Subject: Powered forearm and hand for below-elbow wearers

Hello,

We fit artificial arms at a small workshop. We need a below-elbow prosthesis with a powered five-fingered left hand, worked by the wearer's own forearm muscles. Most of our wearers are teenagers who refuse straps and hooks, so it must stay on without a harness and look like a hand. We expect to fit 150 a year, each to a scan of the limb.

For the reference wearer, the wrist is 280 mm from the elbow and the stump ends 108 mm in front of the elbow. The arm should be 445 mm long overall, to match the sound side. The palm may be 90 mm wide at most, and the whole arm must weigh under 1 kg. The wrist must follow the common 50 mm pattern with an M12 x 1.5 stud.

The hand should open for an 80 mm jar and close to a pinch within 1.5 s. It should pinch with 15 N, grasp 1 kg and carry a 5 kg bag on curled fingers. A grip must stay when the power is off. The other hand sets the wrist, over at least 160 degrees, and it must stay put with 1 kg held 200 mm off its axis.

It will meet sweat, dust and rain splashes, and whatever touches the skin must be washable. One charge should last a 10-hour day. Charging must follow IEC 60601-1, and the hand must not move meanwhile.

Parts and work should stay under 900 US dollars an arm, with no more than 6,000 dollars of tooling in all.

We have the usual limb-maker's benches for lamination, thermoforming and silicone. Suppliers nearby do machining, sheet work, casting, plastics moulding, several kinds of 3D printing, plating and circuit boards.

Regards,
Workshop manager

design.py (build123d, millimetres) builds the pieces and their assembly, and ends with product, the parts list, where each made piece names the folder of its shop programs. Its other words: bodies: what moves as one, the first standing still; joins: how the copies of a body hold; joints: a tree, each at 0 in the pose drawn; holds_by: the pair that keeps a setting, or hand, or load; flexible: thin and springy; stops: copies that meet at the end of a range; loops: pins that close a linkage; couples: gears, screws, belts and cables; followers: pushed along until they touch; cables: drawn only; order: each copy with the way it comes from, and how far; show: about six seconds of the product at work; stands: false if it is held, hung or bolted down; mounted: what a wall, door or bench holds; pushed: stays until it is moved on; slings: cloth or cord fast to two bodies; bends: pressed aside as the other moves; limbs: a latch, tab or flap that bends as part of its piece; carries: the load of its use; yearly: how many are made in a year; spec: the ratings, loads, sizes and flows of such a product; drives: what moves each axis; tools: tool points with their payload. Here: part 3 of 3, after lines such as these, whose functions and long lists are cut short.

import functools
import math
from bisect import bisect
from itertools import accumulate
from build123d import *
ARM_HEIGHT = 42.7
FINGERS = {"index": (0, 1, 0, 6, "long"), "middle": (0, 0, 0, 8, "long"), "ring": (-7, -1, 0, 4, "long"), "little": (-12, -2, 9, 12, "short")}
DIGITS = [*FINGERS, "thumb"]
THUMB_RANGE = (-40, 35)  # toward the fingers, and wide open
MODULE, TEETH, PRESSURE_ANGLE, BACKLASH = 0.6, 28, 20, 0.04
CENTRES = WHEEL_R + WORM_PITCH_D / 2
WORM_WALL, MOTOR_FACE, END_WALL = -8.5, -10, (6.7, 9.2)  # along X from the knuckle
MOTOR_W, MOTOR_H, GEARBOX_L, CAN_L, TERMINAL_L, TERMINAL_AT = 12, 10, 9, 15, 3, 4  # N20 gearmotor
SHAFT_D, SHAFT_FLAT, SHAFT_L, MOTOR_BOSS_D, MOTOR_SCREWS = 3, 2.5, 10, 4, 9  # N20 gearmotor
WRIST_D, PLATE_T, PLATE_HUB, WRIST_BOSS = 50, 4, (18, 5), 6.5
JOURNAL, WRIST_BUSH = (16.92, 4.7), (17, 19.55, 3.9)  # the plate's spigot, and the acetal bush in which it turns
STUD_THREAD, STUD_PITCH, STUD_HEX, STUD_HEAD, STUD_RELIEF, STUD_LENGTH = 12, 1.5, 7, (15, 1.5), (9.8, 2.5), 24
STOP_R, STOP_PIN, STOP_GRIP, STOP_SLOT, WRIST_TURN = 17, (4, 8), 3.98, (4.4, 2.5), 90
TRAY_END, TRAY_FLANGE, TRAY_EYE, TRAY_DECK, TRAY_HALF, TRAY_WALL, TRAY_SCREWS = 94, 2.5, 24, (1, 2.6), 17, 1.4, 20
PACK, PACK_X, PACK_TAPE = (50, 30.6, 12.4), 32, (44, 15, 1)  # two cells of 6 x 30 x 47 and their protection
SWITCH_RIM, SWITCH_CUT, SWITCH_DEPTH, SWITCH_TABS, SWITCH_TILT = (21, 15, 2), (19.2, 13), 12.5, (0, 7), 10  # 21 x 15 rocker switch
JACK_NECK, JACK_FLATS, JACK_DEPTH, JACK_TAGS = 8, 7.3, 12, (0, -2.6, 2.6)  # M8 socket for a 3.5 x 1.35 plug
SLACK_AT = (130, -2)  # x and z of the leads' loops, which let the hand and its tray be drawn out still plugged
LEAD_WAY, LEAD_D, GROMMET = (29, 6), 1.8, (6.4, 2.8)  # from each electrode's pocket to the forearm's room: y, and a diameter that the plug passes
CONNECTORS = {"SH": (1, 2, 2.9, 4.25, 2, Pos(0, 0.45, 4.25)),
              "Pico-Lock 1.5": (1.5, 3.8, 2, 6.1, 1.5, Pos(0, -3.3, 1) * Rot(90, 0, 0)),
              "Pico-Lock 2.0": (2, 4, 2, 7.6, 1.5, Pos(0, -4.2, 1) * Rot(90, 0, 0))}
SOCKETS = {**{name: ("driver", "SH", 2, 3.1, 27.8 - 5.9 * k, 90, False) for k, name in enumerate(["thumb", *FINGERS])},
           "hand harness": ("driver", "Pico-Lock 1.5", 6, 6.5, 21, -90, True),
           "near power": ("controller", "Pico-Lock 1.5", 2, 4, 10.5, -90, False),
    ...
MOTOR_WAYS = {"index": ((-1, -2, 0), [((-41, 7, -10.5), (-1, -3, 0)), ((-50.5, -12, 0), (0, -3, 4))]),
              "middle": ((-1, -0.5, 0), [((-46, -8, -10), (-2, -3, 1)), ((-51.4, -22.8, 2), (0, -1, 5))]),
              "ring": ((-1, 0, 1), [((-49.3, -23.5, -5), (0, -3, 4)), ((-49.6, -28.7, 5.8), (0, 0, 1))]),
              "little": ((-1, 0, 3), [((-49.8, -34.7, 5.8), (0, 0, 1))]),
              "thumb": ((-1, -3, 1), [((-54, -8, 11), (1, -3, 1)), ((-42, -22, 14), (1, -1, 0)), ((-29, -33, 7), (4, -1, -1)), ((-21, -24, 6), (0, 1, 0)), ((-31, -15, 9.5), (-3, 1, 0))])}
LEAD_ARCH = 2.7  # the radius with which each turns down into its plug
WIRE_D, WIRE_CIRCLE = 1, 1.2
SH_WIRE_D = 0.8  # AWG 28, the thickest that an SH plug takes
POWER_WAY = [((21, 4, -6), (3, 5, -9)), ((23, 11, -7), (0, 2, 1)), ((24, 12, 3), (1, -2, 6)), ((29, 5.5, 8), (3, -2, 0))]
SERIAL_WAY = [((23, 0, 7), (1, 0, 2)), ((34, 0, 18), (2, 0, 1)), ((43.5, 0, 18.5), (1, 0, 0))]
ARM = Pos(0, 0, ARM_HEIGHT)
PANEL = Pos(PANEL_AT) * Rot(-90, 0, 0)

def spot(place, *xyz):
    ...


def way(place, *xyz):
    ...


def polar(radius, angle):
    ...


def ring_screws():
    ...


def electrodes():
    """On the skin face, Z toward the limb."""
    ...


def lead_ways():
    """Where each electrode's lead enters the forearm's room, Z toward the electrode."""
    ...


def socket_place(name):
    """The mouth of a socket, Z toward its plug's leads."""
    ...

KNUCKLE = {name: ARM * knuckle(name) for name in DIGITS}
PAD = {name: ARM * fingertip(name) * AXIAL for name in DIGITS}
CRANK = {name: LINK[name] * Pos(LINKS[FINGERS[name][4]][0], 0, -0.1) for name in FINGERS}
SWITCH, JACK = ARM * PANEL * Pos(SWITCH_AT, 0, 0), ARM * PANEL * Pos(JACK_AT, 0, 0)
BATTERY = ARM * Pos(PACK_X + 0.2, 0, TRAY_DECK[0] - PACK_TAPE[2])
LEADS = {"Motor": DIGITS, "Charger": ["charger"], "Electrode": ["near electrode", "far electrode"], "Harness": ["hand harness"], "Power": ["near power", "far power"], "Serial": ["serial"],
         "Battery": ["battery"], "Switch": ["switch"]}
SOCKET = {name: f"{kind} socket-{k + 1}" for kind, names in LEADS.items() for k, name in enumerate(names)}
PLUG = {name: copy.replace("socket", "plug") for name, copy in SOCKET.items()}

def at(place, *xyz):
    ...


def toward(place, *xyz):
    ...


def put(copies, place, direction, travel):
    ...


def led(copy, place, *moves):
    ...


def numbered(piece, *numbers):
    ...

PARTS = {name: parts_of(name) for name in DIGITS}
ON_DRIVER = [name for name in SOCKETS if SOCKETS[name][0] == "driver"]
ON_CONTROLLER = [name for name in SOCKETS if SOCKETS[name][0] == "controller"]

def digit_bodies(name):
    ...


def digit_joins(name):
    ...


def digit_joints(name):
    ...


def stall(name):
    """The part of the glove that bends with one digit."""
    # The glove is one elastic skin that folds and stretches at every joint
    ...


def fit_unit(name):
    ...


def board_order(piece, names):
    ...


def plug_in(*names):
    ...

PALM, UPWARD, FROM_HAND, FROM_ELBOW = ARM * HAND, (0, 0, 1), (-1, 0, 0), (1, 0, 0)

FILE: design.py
# Screws in metal, set screws, stud and nut take threadlocker, and the worm bushes retaining compound; gears, bushes and the wrist's washers are greased
# Leads are soldered to their tags first. The harness comes ready-made: its three small plugs pass the stud one by one, and the slit sleeve follows
# The cover is held beside the palm while the thumb's long lead is plugged in. The electrode and panel leads are plugged in at the wrist, before the hand goes in
HAND_ORDER = [
    {"put": ["Palm back-1"]}, put(numbered("Insert M2", 1, 2), PALM, UPWARD, 10), put(numbered("Insert M3", 1, 2, 3), ARM, FROM_ELBOW, 10),
    *[step for name in FINGERS for step in fit_unit(name)],
    {"group": "driver", "steps": [*board_order("Driver board", ON_DRIVER)["steps"], *plug_in("hand harness")]},
    put("@driver", PALM, UPWARD, 40), put(numbered("Screw M2", 11, 12), PALM, UPWARD, 20), *plug_in(*FINGERS),
    {"group": "palm cover", "steps": [{"put": ["Palm cover-1"]}, put(numbered("Insert M2.5", 1, 2, 3, 4), PALM, (0, 0, -1), 10), *fit_unit("thumb")]}, *plug_in("thumb"),
    put("@palm cover", PALM, UPWARD, 60), put(numbered("Screw M2.5", 1, 2) + numbered("Cover screw", 1, 2), PALM, (0, 0, -1), 35),
    {"group": "wrist plate", "steps": [{"put": ["Wrist plate-1"]}, put("Stop pin-1", ARM, FROM_ELBOW, 10), put("Wrist stud-1", ARM, FROM_HAND, 30)]},
    put("@wrist plate", ARM, FROM_ELBOW, 15), put(numbered("Screw M3", 1, 2, 3), ARM, FROM_ELBOW, 15),
    {"group": "wrist ring", "steps": [{"put": ["Wrist ring-1"]}, put("Wrist bush-1", ARM, FROM_HAND, 10)]},
    *[put(copy, ARM, FROM_ELBOW, 22) for copy in ("Friction washer-1", "@wrist ring", "Keyed washer-1", "Disc spring-1", "Wrist nut-1")], put("Harness sleeve-1", ARM, FROM_ELBOW, 30),
    {"group": "tray", "steps": [{"put": ["Tray-1"]}, put(numbered("Insert M2", 3, 4, 5, 6), ARM, UPWARD, 10), put("Foam tape-1", ARM, (0, 0, -1), 25), put("Battery-1", ARM, (0, 0, -1), 25),
                                board_order("Controller board", ON_CONTROLLER), put("@Controller board", ARM, UPWARD, 25), put(numbered("Controller screw", 1, 2, 3, 4), ARM, UPWARD, 15)]},
    put("@tray", ARM, FROM_ELBOW, 15), put(numbered("Tray screw", 1, 2), ARM, FROM_ELBOW, 15), *plug_in(*ON_CONTROLLER)]


def electrode_order(k):
    """Through the socket's mouth: the lead goes first and draws its grommet into the hole."""
    inward, out = way(electrodes()[k - 1], 0, 0, 20), [(50, 0, 0), (0, 0, 60)]
    return [led(f"Lead grommet-{k}", ARM, (15, 0, 0), inward, *out), led(f"Electrode tape-{k}", ARM, inward, *out),
            {**led(f"Electrode-{k}", ARM, inward, *out), "put": [f"Electrode-{k}", *numbered("Electrode contact", 3 * k - 2, 3 * k - 1, 3 * k)]}]


ARM_ORDER = [
    {"put": ["Shell-1"]}, put("Lamp window-1", ARM, UPWARD, 15), put(numbered("Insert M2.5", 5, 6), PANEL, UPWARD, 20), *electrode_order(1), *electrode_order(2),
    led("Liner-1", ARM, (60, 0, 25), (30, 0, 90)),
    {"group": "hand", "steps": HAND_ORDER}, put("@hand", ARM, FROM_HAND, 110),
    *[put(f"Screw M3-{4 + k}", place, UPWARD, 15) for k, place in enumerate(ring_screws())], put("Panel gasket-1", PANEL, UPWARD, 20),
    {"group": "panel", "steps": [{"put": ["Switch panel-1"]}, put(["Switch-1", "Rocker-1"], PANEL, UPWARD, 30), put("Charge jack-1", PANEL, UPWARD, 25), put("Charge jack nut-1", PANEL, (0, 0, -1), 20)]},
    put("@panel", PANEL, UPWARD, 35), put(numbered("Screw M2.5", 3, 4), PANEL, UPWARD, 15),
    put("Hand filler-1", KNUCKLE["thumb"], UPWARD, 30), put("Glove-1", ARM, FROM_HAND, 220)]  # the glove is rolled on over the closed hand


def lead_end(name, pin=None):
    """Where a lead enters its plug: at one pin, or in the middle."""
    board_, kind, pins, *_ = SOCKETS[name]
    place, x = socket_place(name), 0 if pin is None else (pin - (pins + 1) / 2) * CONNECTORS[kind][0]
    return ["hand" if board_ == "driver" else "forearm", at(place, x, 0, CONNECTORS[kind][4]), toward(place, 0, 0, -1)]


def via(body, place, point, direction):
    return [body, at(place, *point), toward(place, *Vector(direction).normalized())]


def leaving(end):
    return [end[0], end[1], [-c for c in end[2]]]


def cable(d, colour, *through):
    return {"d": d, "finish": f"{colour} plastic", "through": list(through)}


def motor_leads(name):
    (start, way_points), onward = MOTOR_WAYS[name], -1 if name == "thumb" else 1
    leads = []
    for s, pin, colour in (1, 1, "red"), (-1, 2, "black"):
        end = lead_end(name, pin)
        leads.append(cable(SH_WIRE_D, colour, via("hand", KNUCKLE[name], (MOTOR_FACE - GEARBOX_L - CAN_L - TERMINAL_L, s * TERMINAL_AT, -CENTRES), start),
                           *[via("hand", PALM, Vector(point) + Vector(0, -0.4, 0.2) * s, heading) for point, heading in way_points],
                           via("hand", PALM, spot(PALM.inverse(), *end[1]) + Vector(-onward, 0, 1) * LEAD_ARCH, (onward, 0, 0)), end))
    return leads


def harness_wire(pin, angle, name, far_pin, colour):
    """From one pin of the hand's plug, at an angle in the stud, to one of the three small plugs."""
    y, z, _ = polar(WIRE_CIRCLE, angle)
    s, front = -1 if name == "near power" else 1, -PLATE_T - PLATE_HUB[1]
    bay = [via("forearm", ARM * Pos(z / 2, y / 2, 0), (px, s * py, pz), (dx, s * dy, dz)) for (px, py, pz), (dx, dy, dz) in (SERIAL_WAY if name == "serial" else POWER_WAY)]
    return cable(SH_WIRE_D if name == "serial" else WIRE_D, colour, leaving(lead_end("hand harness", pin)), via("hand", ARM, (front - STUD_HEAD[1], y, z), FROM_ELBOW),
                 via("forearm", ARM, (front + STUD_LENGTH, y, z), FROM_ELBOW), *bay, lead_end(name, far_pin))


def battery_lead(pin, colour):
    end = lead_end("battery", pin)
    y, low, high = end[1][1], TRAY_DECK[0] - PACK_TAPE[2] - PACK[2] / 2, end[1][2] - ARM_HEIGHT
    return cable(1.3, colour, via("forearm", BATTERY, (PACK[0], y, low), FROM_ELBOW), via("forearm", ARM, (TRAY_END, y, low), FROM_ELBOW),
                 via("forearm", ARM, (TRAY_END + (high - low) / 2, y, (high + low) / 2), UPWARD), end)


def slack(radius, y0, y1, quarters):
    """A loop in the empty forearm, from its top on toward the elbow and down."""
    (x, z), step = SLACK_AT, (y1 - y0) / quarters
    return [via("forearm", ARM * Pos(x, y0 + k * step, z) * Rot(0, 90 * k, 0), (0, 0, radius), (math.pi * radius / 2, step, 0)) for k in range(quarters + 1)]


def electrode_lead(name, s, hole):
    return cable(LEAD_D, "grey", leaving(lead_end(name)), via("forearm", ARM, (53.5, s * 12.5, 20.5), FROM_ELBOW), *slack(20, s * 13, s * 15, 4),
                 via("forearm", ARM, (162, s * 17.5, 8), (3, s * 1.6, -2)), via("forearm", ARM * hole, (0, 0, -4), UPWARD), via("forearm", ARM * hole, (0, 0, GROMMET[1] + 1), UPWARD))


def switch_lead(pin, tab):
    return cable(1.3, "red", leaving(lead_end("switch", pin)), *slack(22 - 1.8 * pin, 4 + pin, -7, 6), via("forearm", SWITCH, (tab - 6, 7, -34), (0, -1, 0)),
                 via("forearm", SWITCH, (tab, 0, -SWITCH_DEPTH - 7.5), UPWARD))


def charger_lead(pin, tag, colour):
    return cable(SH_WIRE_D, colour, leaving(lead_end("charger", pin)), via("forearm", ARM, (78, 9 + pin, 17.5), FROM_ELBOW), *slack(22 + 1.2 * pin, 7, -11, 3),
                 via("forearm", JACK, (-20, -6 - 1.2 * pin, -39), (1, 0, 0)), via("forearm", JACK, (0, tag, -JACK_DEPTH - 5), UPWARD))


# Battery rail: 6.4 to 8.4 V, 5 A, from the pack through the fuse and the rocker switch, and on through the wrist harness (two wires each way, two for the serial link) to the driver board.
# Charge rail: 5 V, 0.5 A, from a medical adaptor (IEC 60601-1, two means of patient protection), with the arm off the body. The controller's BQ25887 charges the pack
# with 0.3 A to 8.4 V, balances its cells by their tap and stops by their thermistor, with the rocker on or off; while it has power the hand stands still.
# Logic rails: 3.3 V, 50 mA, from a regulator on each board.
# Serial link: yellow from the controller's TX to the driver's RX, green from the driver's TX to the controller's RX.
# Five motors: each on one DRV8411 bridge, pulsed to 6 V at most and limited to 1 A, by a red and a black lead. All five stalled take 3.4 A from the pack, 4.5 C.
# The bridges' shunts sense grip and end of travel; there are no encoders or brakes.
# Two electrodes: battery rail, ground and signal to an analogue input of the controller, by a shielded lead. The rocker switch is the stop: it cuts all drives.
CABLES = [
    *[lead for name in DIGITS for lead in motor_leads(name)],
    *[harness_wire(pin, *wire) for pin, wire in enumerate([(0, "far power", 1, "red"), (240, "near power", 1, "red"), (60, "serial", 3, "yellow"), (120, "serial", 2, "green"),
                                                           (300, "far power", 2, "black"), (180, "near power", 2, "black")], 1)],
    *map(battery_lead, (1, 2, 3, 4), ("black", "white", "blue", "red")),
    *map(switch_lead, (1, 2), SWITCH_TABS),
    *map(charger_lead, (1, 2), JACK_TAGS, ("red", "black")),
    *map(electrode_lead, LEADS["Electrode"], (-1, 1), lead_ways()),
]


def made(name, material, finish, **more):
    return {name: {"folder": name.lower().replace(" ", "_"), "material": material, "finish": finish, **more}}


def bought(name, what, material, finish, grams, **more):
    return {name: {"bought": what, "material": material, "finish": finish, "grams": grams, **more}}


def thread(male, d, pitch, start, end):
    return {"male": male, "d": d, "pitch": pitch, "from": list(start), "to": list(end)}


NYLON = "#c99a72 plastic"
GEARMOTOR = "micro metal gear motor N20 with carbon brushes, 6 V, 150:1, 220 rpm, stall 0.2 N m at 1.5 A"
ROCKER = "snap-in rocker switch, sealed to IP65, 1-pole, 6 A, for a 19.2 x 13 cut-out"
JACK_UNIT = "panel charge socket for a 3.5 x 1.35 plug, sealed to IP65, M8 neck, 5 V 1 A"
MYO = "myoelectric skin electrode with amplifier, 27 x 18 x 9.5, 4.8 to 8.4 V, 50 Hz"
BODIES = {body: names for name in DIGITS for body, names in digit_bodies(name).items()}
GRASP = dict(zip(DIGITS, (32, 34, 42, 36, 4)))
PINCH = dict(zip(DIGITS, (17, 15, 0, 0, -24)))

product = {
    "name": "Below-elbow myoelectric arm",
    "yearly": 150,
    "pieces": {
        **made("Glove", "silicone", "#c98d66 rubber"),
        **made("Shell", "PA12", "#cfa65c gloss paint"),
        **made("Liner", "silicone", "#e08a2e rubber"),
        **made("Lamp window", "PA12", "#efdcdc plastic"),
        **made("Switch panel", "PA12", "#cfa65c gloss paint"),
        **made("Hand filler", "foam", "#d9b28c foam"),
        **made("Tip pad", "silicone", "#d9a07c rubber"),
        **{k: v for name in ("Palm back", "Palm cover", "First segment", "Little first segment", "Outer segment", "Little outer segment", "Thumb", "Tray") for k, v in made(name, "PA12", NYLON).items()},
        **{k: v for name in ("Link", "Little link") for k, v in made(name, "stainless steel 304", "stainless steel").items()},
        **{k: v for name in ("Knuckle pin", "Middle pin") for k, v in made(name, "stainless steel 303", "stainless steel").items()},
        **{k: v for name in ("Worm wheel", "Worm bush", "Bush", "Friction washer", "Keyed washer") for k, v in made(name, "phosphor bronze", "bronze").items()},
        **{k: v for name in ("Worm", "Crank pin", "Clutch hub") for k, v in made(name, "alloy steel 42CrMo4", "steel").items()},
        **{k: v for name in ("Crank", "Little crank") for k, v in made(name, "aluminium 6061-T6", "aluminium").items()},
        **made("Wrist bush", "acetal (POM)", "white plastic"),
        **made("Panel gasket", "foam", "black foam"),
        **made("Motor bracket", "aluminium 7075-T6", "aluminium"),
        **made("Wrist plate", "aluminium 6061-T6", "anodised aluminium", threads=[thread(False, STUD_THREAD, STUD_PITCH, (JOURNAL[1], 0, 0), (-PLATE_T - PLATE_HUB[1], 0, 0))]),
        **made("Wrist ring", "aluminium 6061-T6", "anodised aluminium"),
        **made("Wrist stud", "stainless steel 303", "stainless steel", threads=[thread(True, STUD_THREAD, STUD_PITCH, (0, 0, -STUD_RELIEF[1]), (0, 0, -STUD_LENGTH))]),
        **made("Driver board", "FR4", "green"),
        **made("Controller board", "FR4", "green"),
        **bought("Gearmotor", GEARMOTOR, "steel", "zinc steel", 8.5, threads=[thread(False, 1.6, 0.35, (s * MOTOR_SCREWS / 2, 0, 0), (s * MOTOR_SCREWS / 2, 0, -1.5)) for s in (-1, 1)]),
        **bought("Gearmotor shaft", GEARMOTOR, "steel", "steel", 1.5),
        **bought("Thrust washer", "shim ring 3 x 6 x 0.5, steel, DIN 988", "steel", "steel", 0.08),
        **bought("Disc spring", "Belleville spring washer DIN 2093 B 25, set to 860 N", "spring steel 51CrV4", "blackened steel", 2.64),
        **bought("Tolerance ring", "tolerance ring BN 12 x 4, as a torque limiter, 1.8 N m", "stainless spring steel 301", "stainless steel", 0.25),
        **bought("Harness sleeve", "silicone sleeving 5 x 7, slit", "silicone", "white rubber", 0.55),
        **bought("Lead grommet", "slit silicone cable seal for a 1.8 lead in a 6 hole", "silicone", "grey rubber", 0.14),
        **bought("Electrode tape", "double-sided foam tape 15 x 1", "foam", "grey foam", 0.2),
        **bought("Battery", "lithium polymer pack 2S, 7.4 V, 750 mAh, 10 C, with 7.5 A protection board, cell tap and thermistor", "lithium polymer", "blue plastic", 44),
        **bought("Foam tape", "double-sided foam tape 15 x 1", "foam", "grey foam", 0.4),
        **bought("Switch", ROCKER, "pa66", "black plastic", 2.8),
        **bought("Rocker", ROCKER, "pa66", "black plastic", 0.9),
        **bought("Charge jack", JACK_UNIT, "pa6, glass-filled", "black plastic", 1, threads=[thread(True, JACK_NECK, 0.75, (0, 0, -JACK_DEPTH), (0, 0, 0))]),
        **bought("Charge jack nut", "panel nut M8 x 0.75", "brass", "nickel", 0.6, threads=[thread(False, JACK_NECK, 0.75, (0, 0, -2), (0, 0, 0))]),
        **bought("Electrode", MYO, "ABS", "#c9a27a plastic", 4.5),
        **bought("Electrode contact", MYO, "titanium", "titanium", 0.17),
        **{k: v for kind, (name, *_) in LEADS.items() for end in ("socket", "plug")
           for k, v in bought(f"{kind} {end}", f"{SOCKETS[name][1]} {end}, {SOCKETS[name][2]} pins", "PA46", "white plastic" if SOCKETS[name][1] == "SH" else "black plastic", 0.05 * SOCKETS[name][2]).items()},

        **{name: {"bought": standard} for name, standard in {
            "Motor screw": "ISO4762 M1.6x3", "Screw M2": "ISO4762 M2x6", "Controller screw": "ISO4762 M2x5", "Screw M2.5": "ISO4762 M2.5x6", "Tray screw": "ISO4762 M2.5x8", "Cover screw": "ISO4762 M2.5x20",
            "Screw M3": "ISO10642 M3x8", "Set screw": "ISO4026 M2x2.5",
            "Insert M2": "INSERT M2x3", "Insert M2.5": "INSERT M2.5x4", "Insert M3": "INSERT M3x4", "Wrist nut": "ISO4035 M12x1.5",
            "Wheel dowel": "ISO2338 2x8", "Anchor dowel": "ISO2338 2x4", "Crank dowel": "ISO2338 2x10", "Stop pin": "ISO2338 4x8"}.items()},
        "Clip": {"bought": "DIN6799 2.3", "flexible": True},
    },
    "bodies": {
        "forearm": ["Shell-1"],
        # The friction washer and the thrust washers float between their two faces
        "hand": ["Glove-1", "Palm back-1", "Palm cover-1", "Hand filler-1", "Driver board-1", "Wrist plate-1", "Wrist stud-1", "Harness sleeve-1", "Stop pin-1", "Disc spring-1", "Wrist nut-1",
                 "Friction washer-1", "Keyed washer-1", *numbered("Bush", *range(1, 11)), *numbered("Screw M2", *range(1, 13)), *numbered("Insert M2", 1, 2), *numbered("Anchor dowel", 1, 2, 3, 4),
                 *numbered("Screw M2.5", 1, 2), *numbered("Cover screw", 1, 2), *numbered("Insert M2.5", 1, 2, 3, 4), *[copy for piece in ("Screw M3", "Insert M3") for copy in numbered(piece, 1, 2, 3)],
                 *[copy for p in PARTS.values() for copy in (p["Motor bracket"], p["Gearmotor"], *p["Motor screw"], p["Thrust washer"], p["Worm bush"])], *[ends[name] for name in ON_DRIVER for ends in (SOCKET, PLUG)]],
        **BODIES,
        "rocker": ["Rocker-1"],
    },
    "joins": [
        *[join for name in DIGITS for join in digit_joins(name)],
        # The knurled inserts are melted in with a hot tip; sleeve, grommets and the liner's windows grip by the silicone's stretch
        *[[copy, piece, "press"] for piece, names in {"Palm back-1": numbered("Insert M2", 1, 2) + numbered("Insert M3", 1, 2, 3), "Palm cover-1": numbered("Insert M2.5", 1, 2, 3, 4),
                                                      "Tray-1": numbered("Insert M2", 3, 4, 5, 6), "Shell-1": numbered("Insert M2.5", 5, 6) + numbered("Lead grommet", 1, 2),
                                                      "Wrist plate-1": ["Stop pin-1"], "Wrist ring-1": ["Wrist bush-1"],
                                                      "Wrist stud-1": ["Harness sleeve-1"], "Liner-1": numbered("Electrode", 1, 2)}.items() for copy in names],
        *[[SOCKET[name], f"{SOCKETS[name][0].title()} board-1", "solder"] for name in SOCKETS],
        *[[PLUG[name], SOCKET[name], "press"] for name in SOCKETS],  # plugged by hand: SH holds by friction, Pico-Lock by its latch
        ["Lamp window-1", "Shell-1", "glue"], ["Hand filler-1", "Palm cover-1", "glue"], ["Switch-1", "Switch panel-1", "snap"],
        ["Foam tape-1", "Tray-1", "glue"], ["Battery-1", "Foam tape-1", "glue"],  # by the tape's own two coats
        *[[f"Electrode tape-{k}", piece, "glue"] for k in (1, 2) for piece in ("Shell-1", f"Electrode-{k}")],
        ["Liner-1", "Shell-1", "snap"],  # folded in, it opens into the shell's cup, the electrodes key it, and its bead lies over the rim
        ["Glove-1", "Palm back-1", "press"],  # it clings to the palm and its collar by its own stretch, and peels off for service
    ],
    "joints": [
        # The wrist is turned by the other hand; the glove's cuff, dusted with talc, turns with it over the shell
        {"name": "wrist", "type": "hinge", "on": "forearm", "moves": "hand", "at": at(ARM), "axis": [1, 0, 0], "range": [-WRIST_TURN, WRIST_TURN], "holds_by": ["Friction washer-1", "Wrist ring-1"]},
        *[joint for name in DIGITS for joint in digit_joints(name)],
        {"name": "switch", "type": "hinge", "on": "forearm", "moves": "rocker", "at": at(SWITCH, 0, 0, SWITCH_RIM[2] / 2), "axis": toward(SWITCH, 0, 1, 0), "range": [0, 2 * SWITCH_TILT], "holds_by": ["Rocker-1", "Switch-1"]},
    ],
    "stops": [{"joint": "wrist", "at": s * WRIST_TURN, "between": ["Stop pin-1", "Wrist ring-1"]} for s in (-1, 1)],
    "loops": [{"between": [f"{name} link", f"{name} tip"], "at": at(CRANK[name], 0, 0, 0.6), "axis": toward(CRANK[name], 0, 0, 1)} for name in FINGERS],
    # It is the worm that drives its wheel, and the wheel can't turn it back
    "couples": [{"follows": f"{name} worm", "drive": name, "ratio": -TEETH, "between": [p["Worm"], p["wheel"]]} for name, p in PARTS.items()],
    "limbs": [stall(name) for name in DIGITS],
    "followers": [{"joint": f"{name} stall", "between": [f"{name} stall", p["first"]], "pushed": True} for name, p in PARTS.items()],
    "bends": [[f"{name} stall", PARTS[name][piece]] for name in FINGERS for piece in ("outer", "crank")],
    "slings": [*[[f"{name} stall", name, f"{name} tip"] for name in FINGERS], ["thumb stall", "hand", "thumb"]],
    # The bridge's 1 A holds a motor to 0.13 N m, and it bears 0.05 for long; the 28:1 worm with its washer and bush is 28% efficient.
    # Less the glove's 0.15 N m, index and middle finger together pinch with 19 N on the thumb. From wide open that takes 1.3 s. The worms hold without current.
    "drives": [{"joint": name, "by": [p["Gearmotor"], p["Gearmotor shaft"]], "rated": 0.39, "peak": 1.0, "speed": 47} for name, p in PARTS.items()],
    "tools": [{"on": p["Tip pad"], "at": at(PAD[name]), "payload_kg": 0.2} for name, p in PARTS.items()],  # a grasp of 1 kg, shared by five digits
    "cables": CABLES,
    "order": ARM_ORDER,
    "show": [{"move": {"switch": 2 * SWITCH_TILT}, "seconds": 0.3}, {"light": True, "seconds": 0.3}, {"move": {"thumb": THUMB_RANGE[1]}, "seconds": 0.6},
             {"move": PINCH, "seconds": 1.1}, {"move": dict.fromkeys(DIGITS, 0), "seconds": 0.9}, {"move": GRASP, "seconds": 1.1},
             {"move": {"wrist": -60}, "seconds": 1}, {"move": {"wrist": 0, **dict.fromkeys(DIGITS, 0)}, "seconds": 1.2}],
    "carries": [{"on": ["Outer segment-1", "Outer segment-2", "Outer segment-3", "Little outer segment-1"], "newtons": 50, "way": [-1, 0, 0]}],  # a bag, hung from the curled fingers
    "stands": False,
    "mounted": ["Liner-1", "Shell-1"],  # on the wearer's limb
    "spec": {"size": [445, None, None], "grams": 870, "volts": 7.4},
}
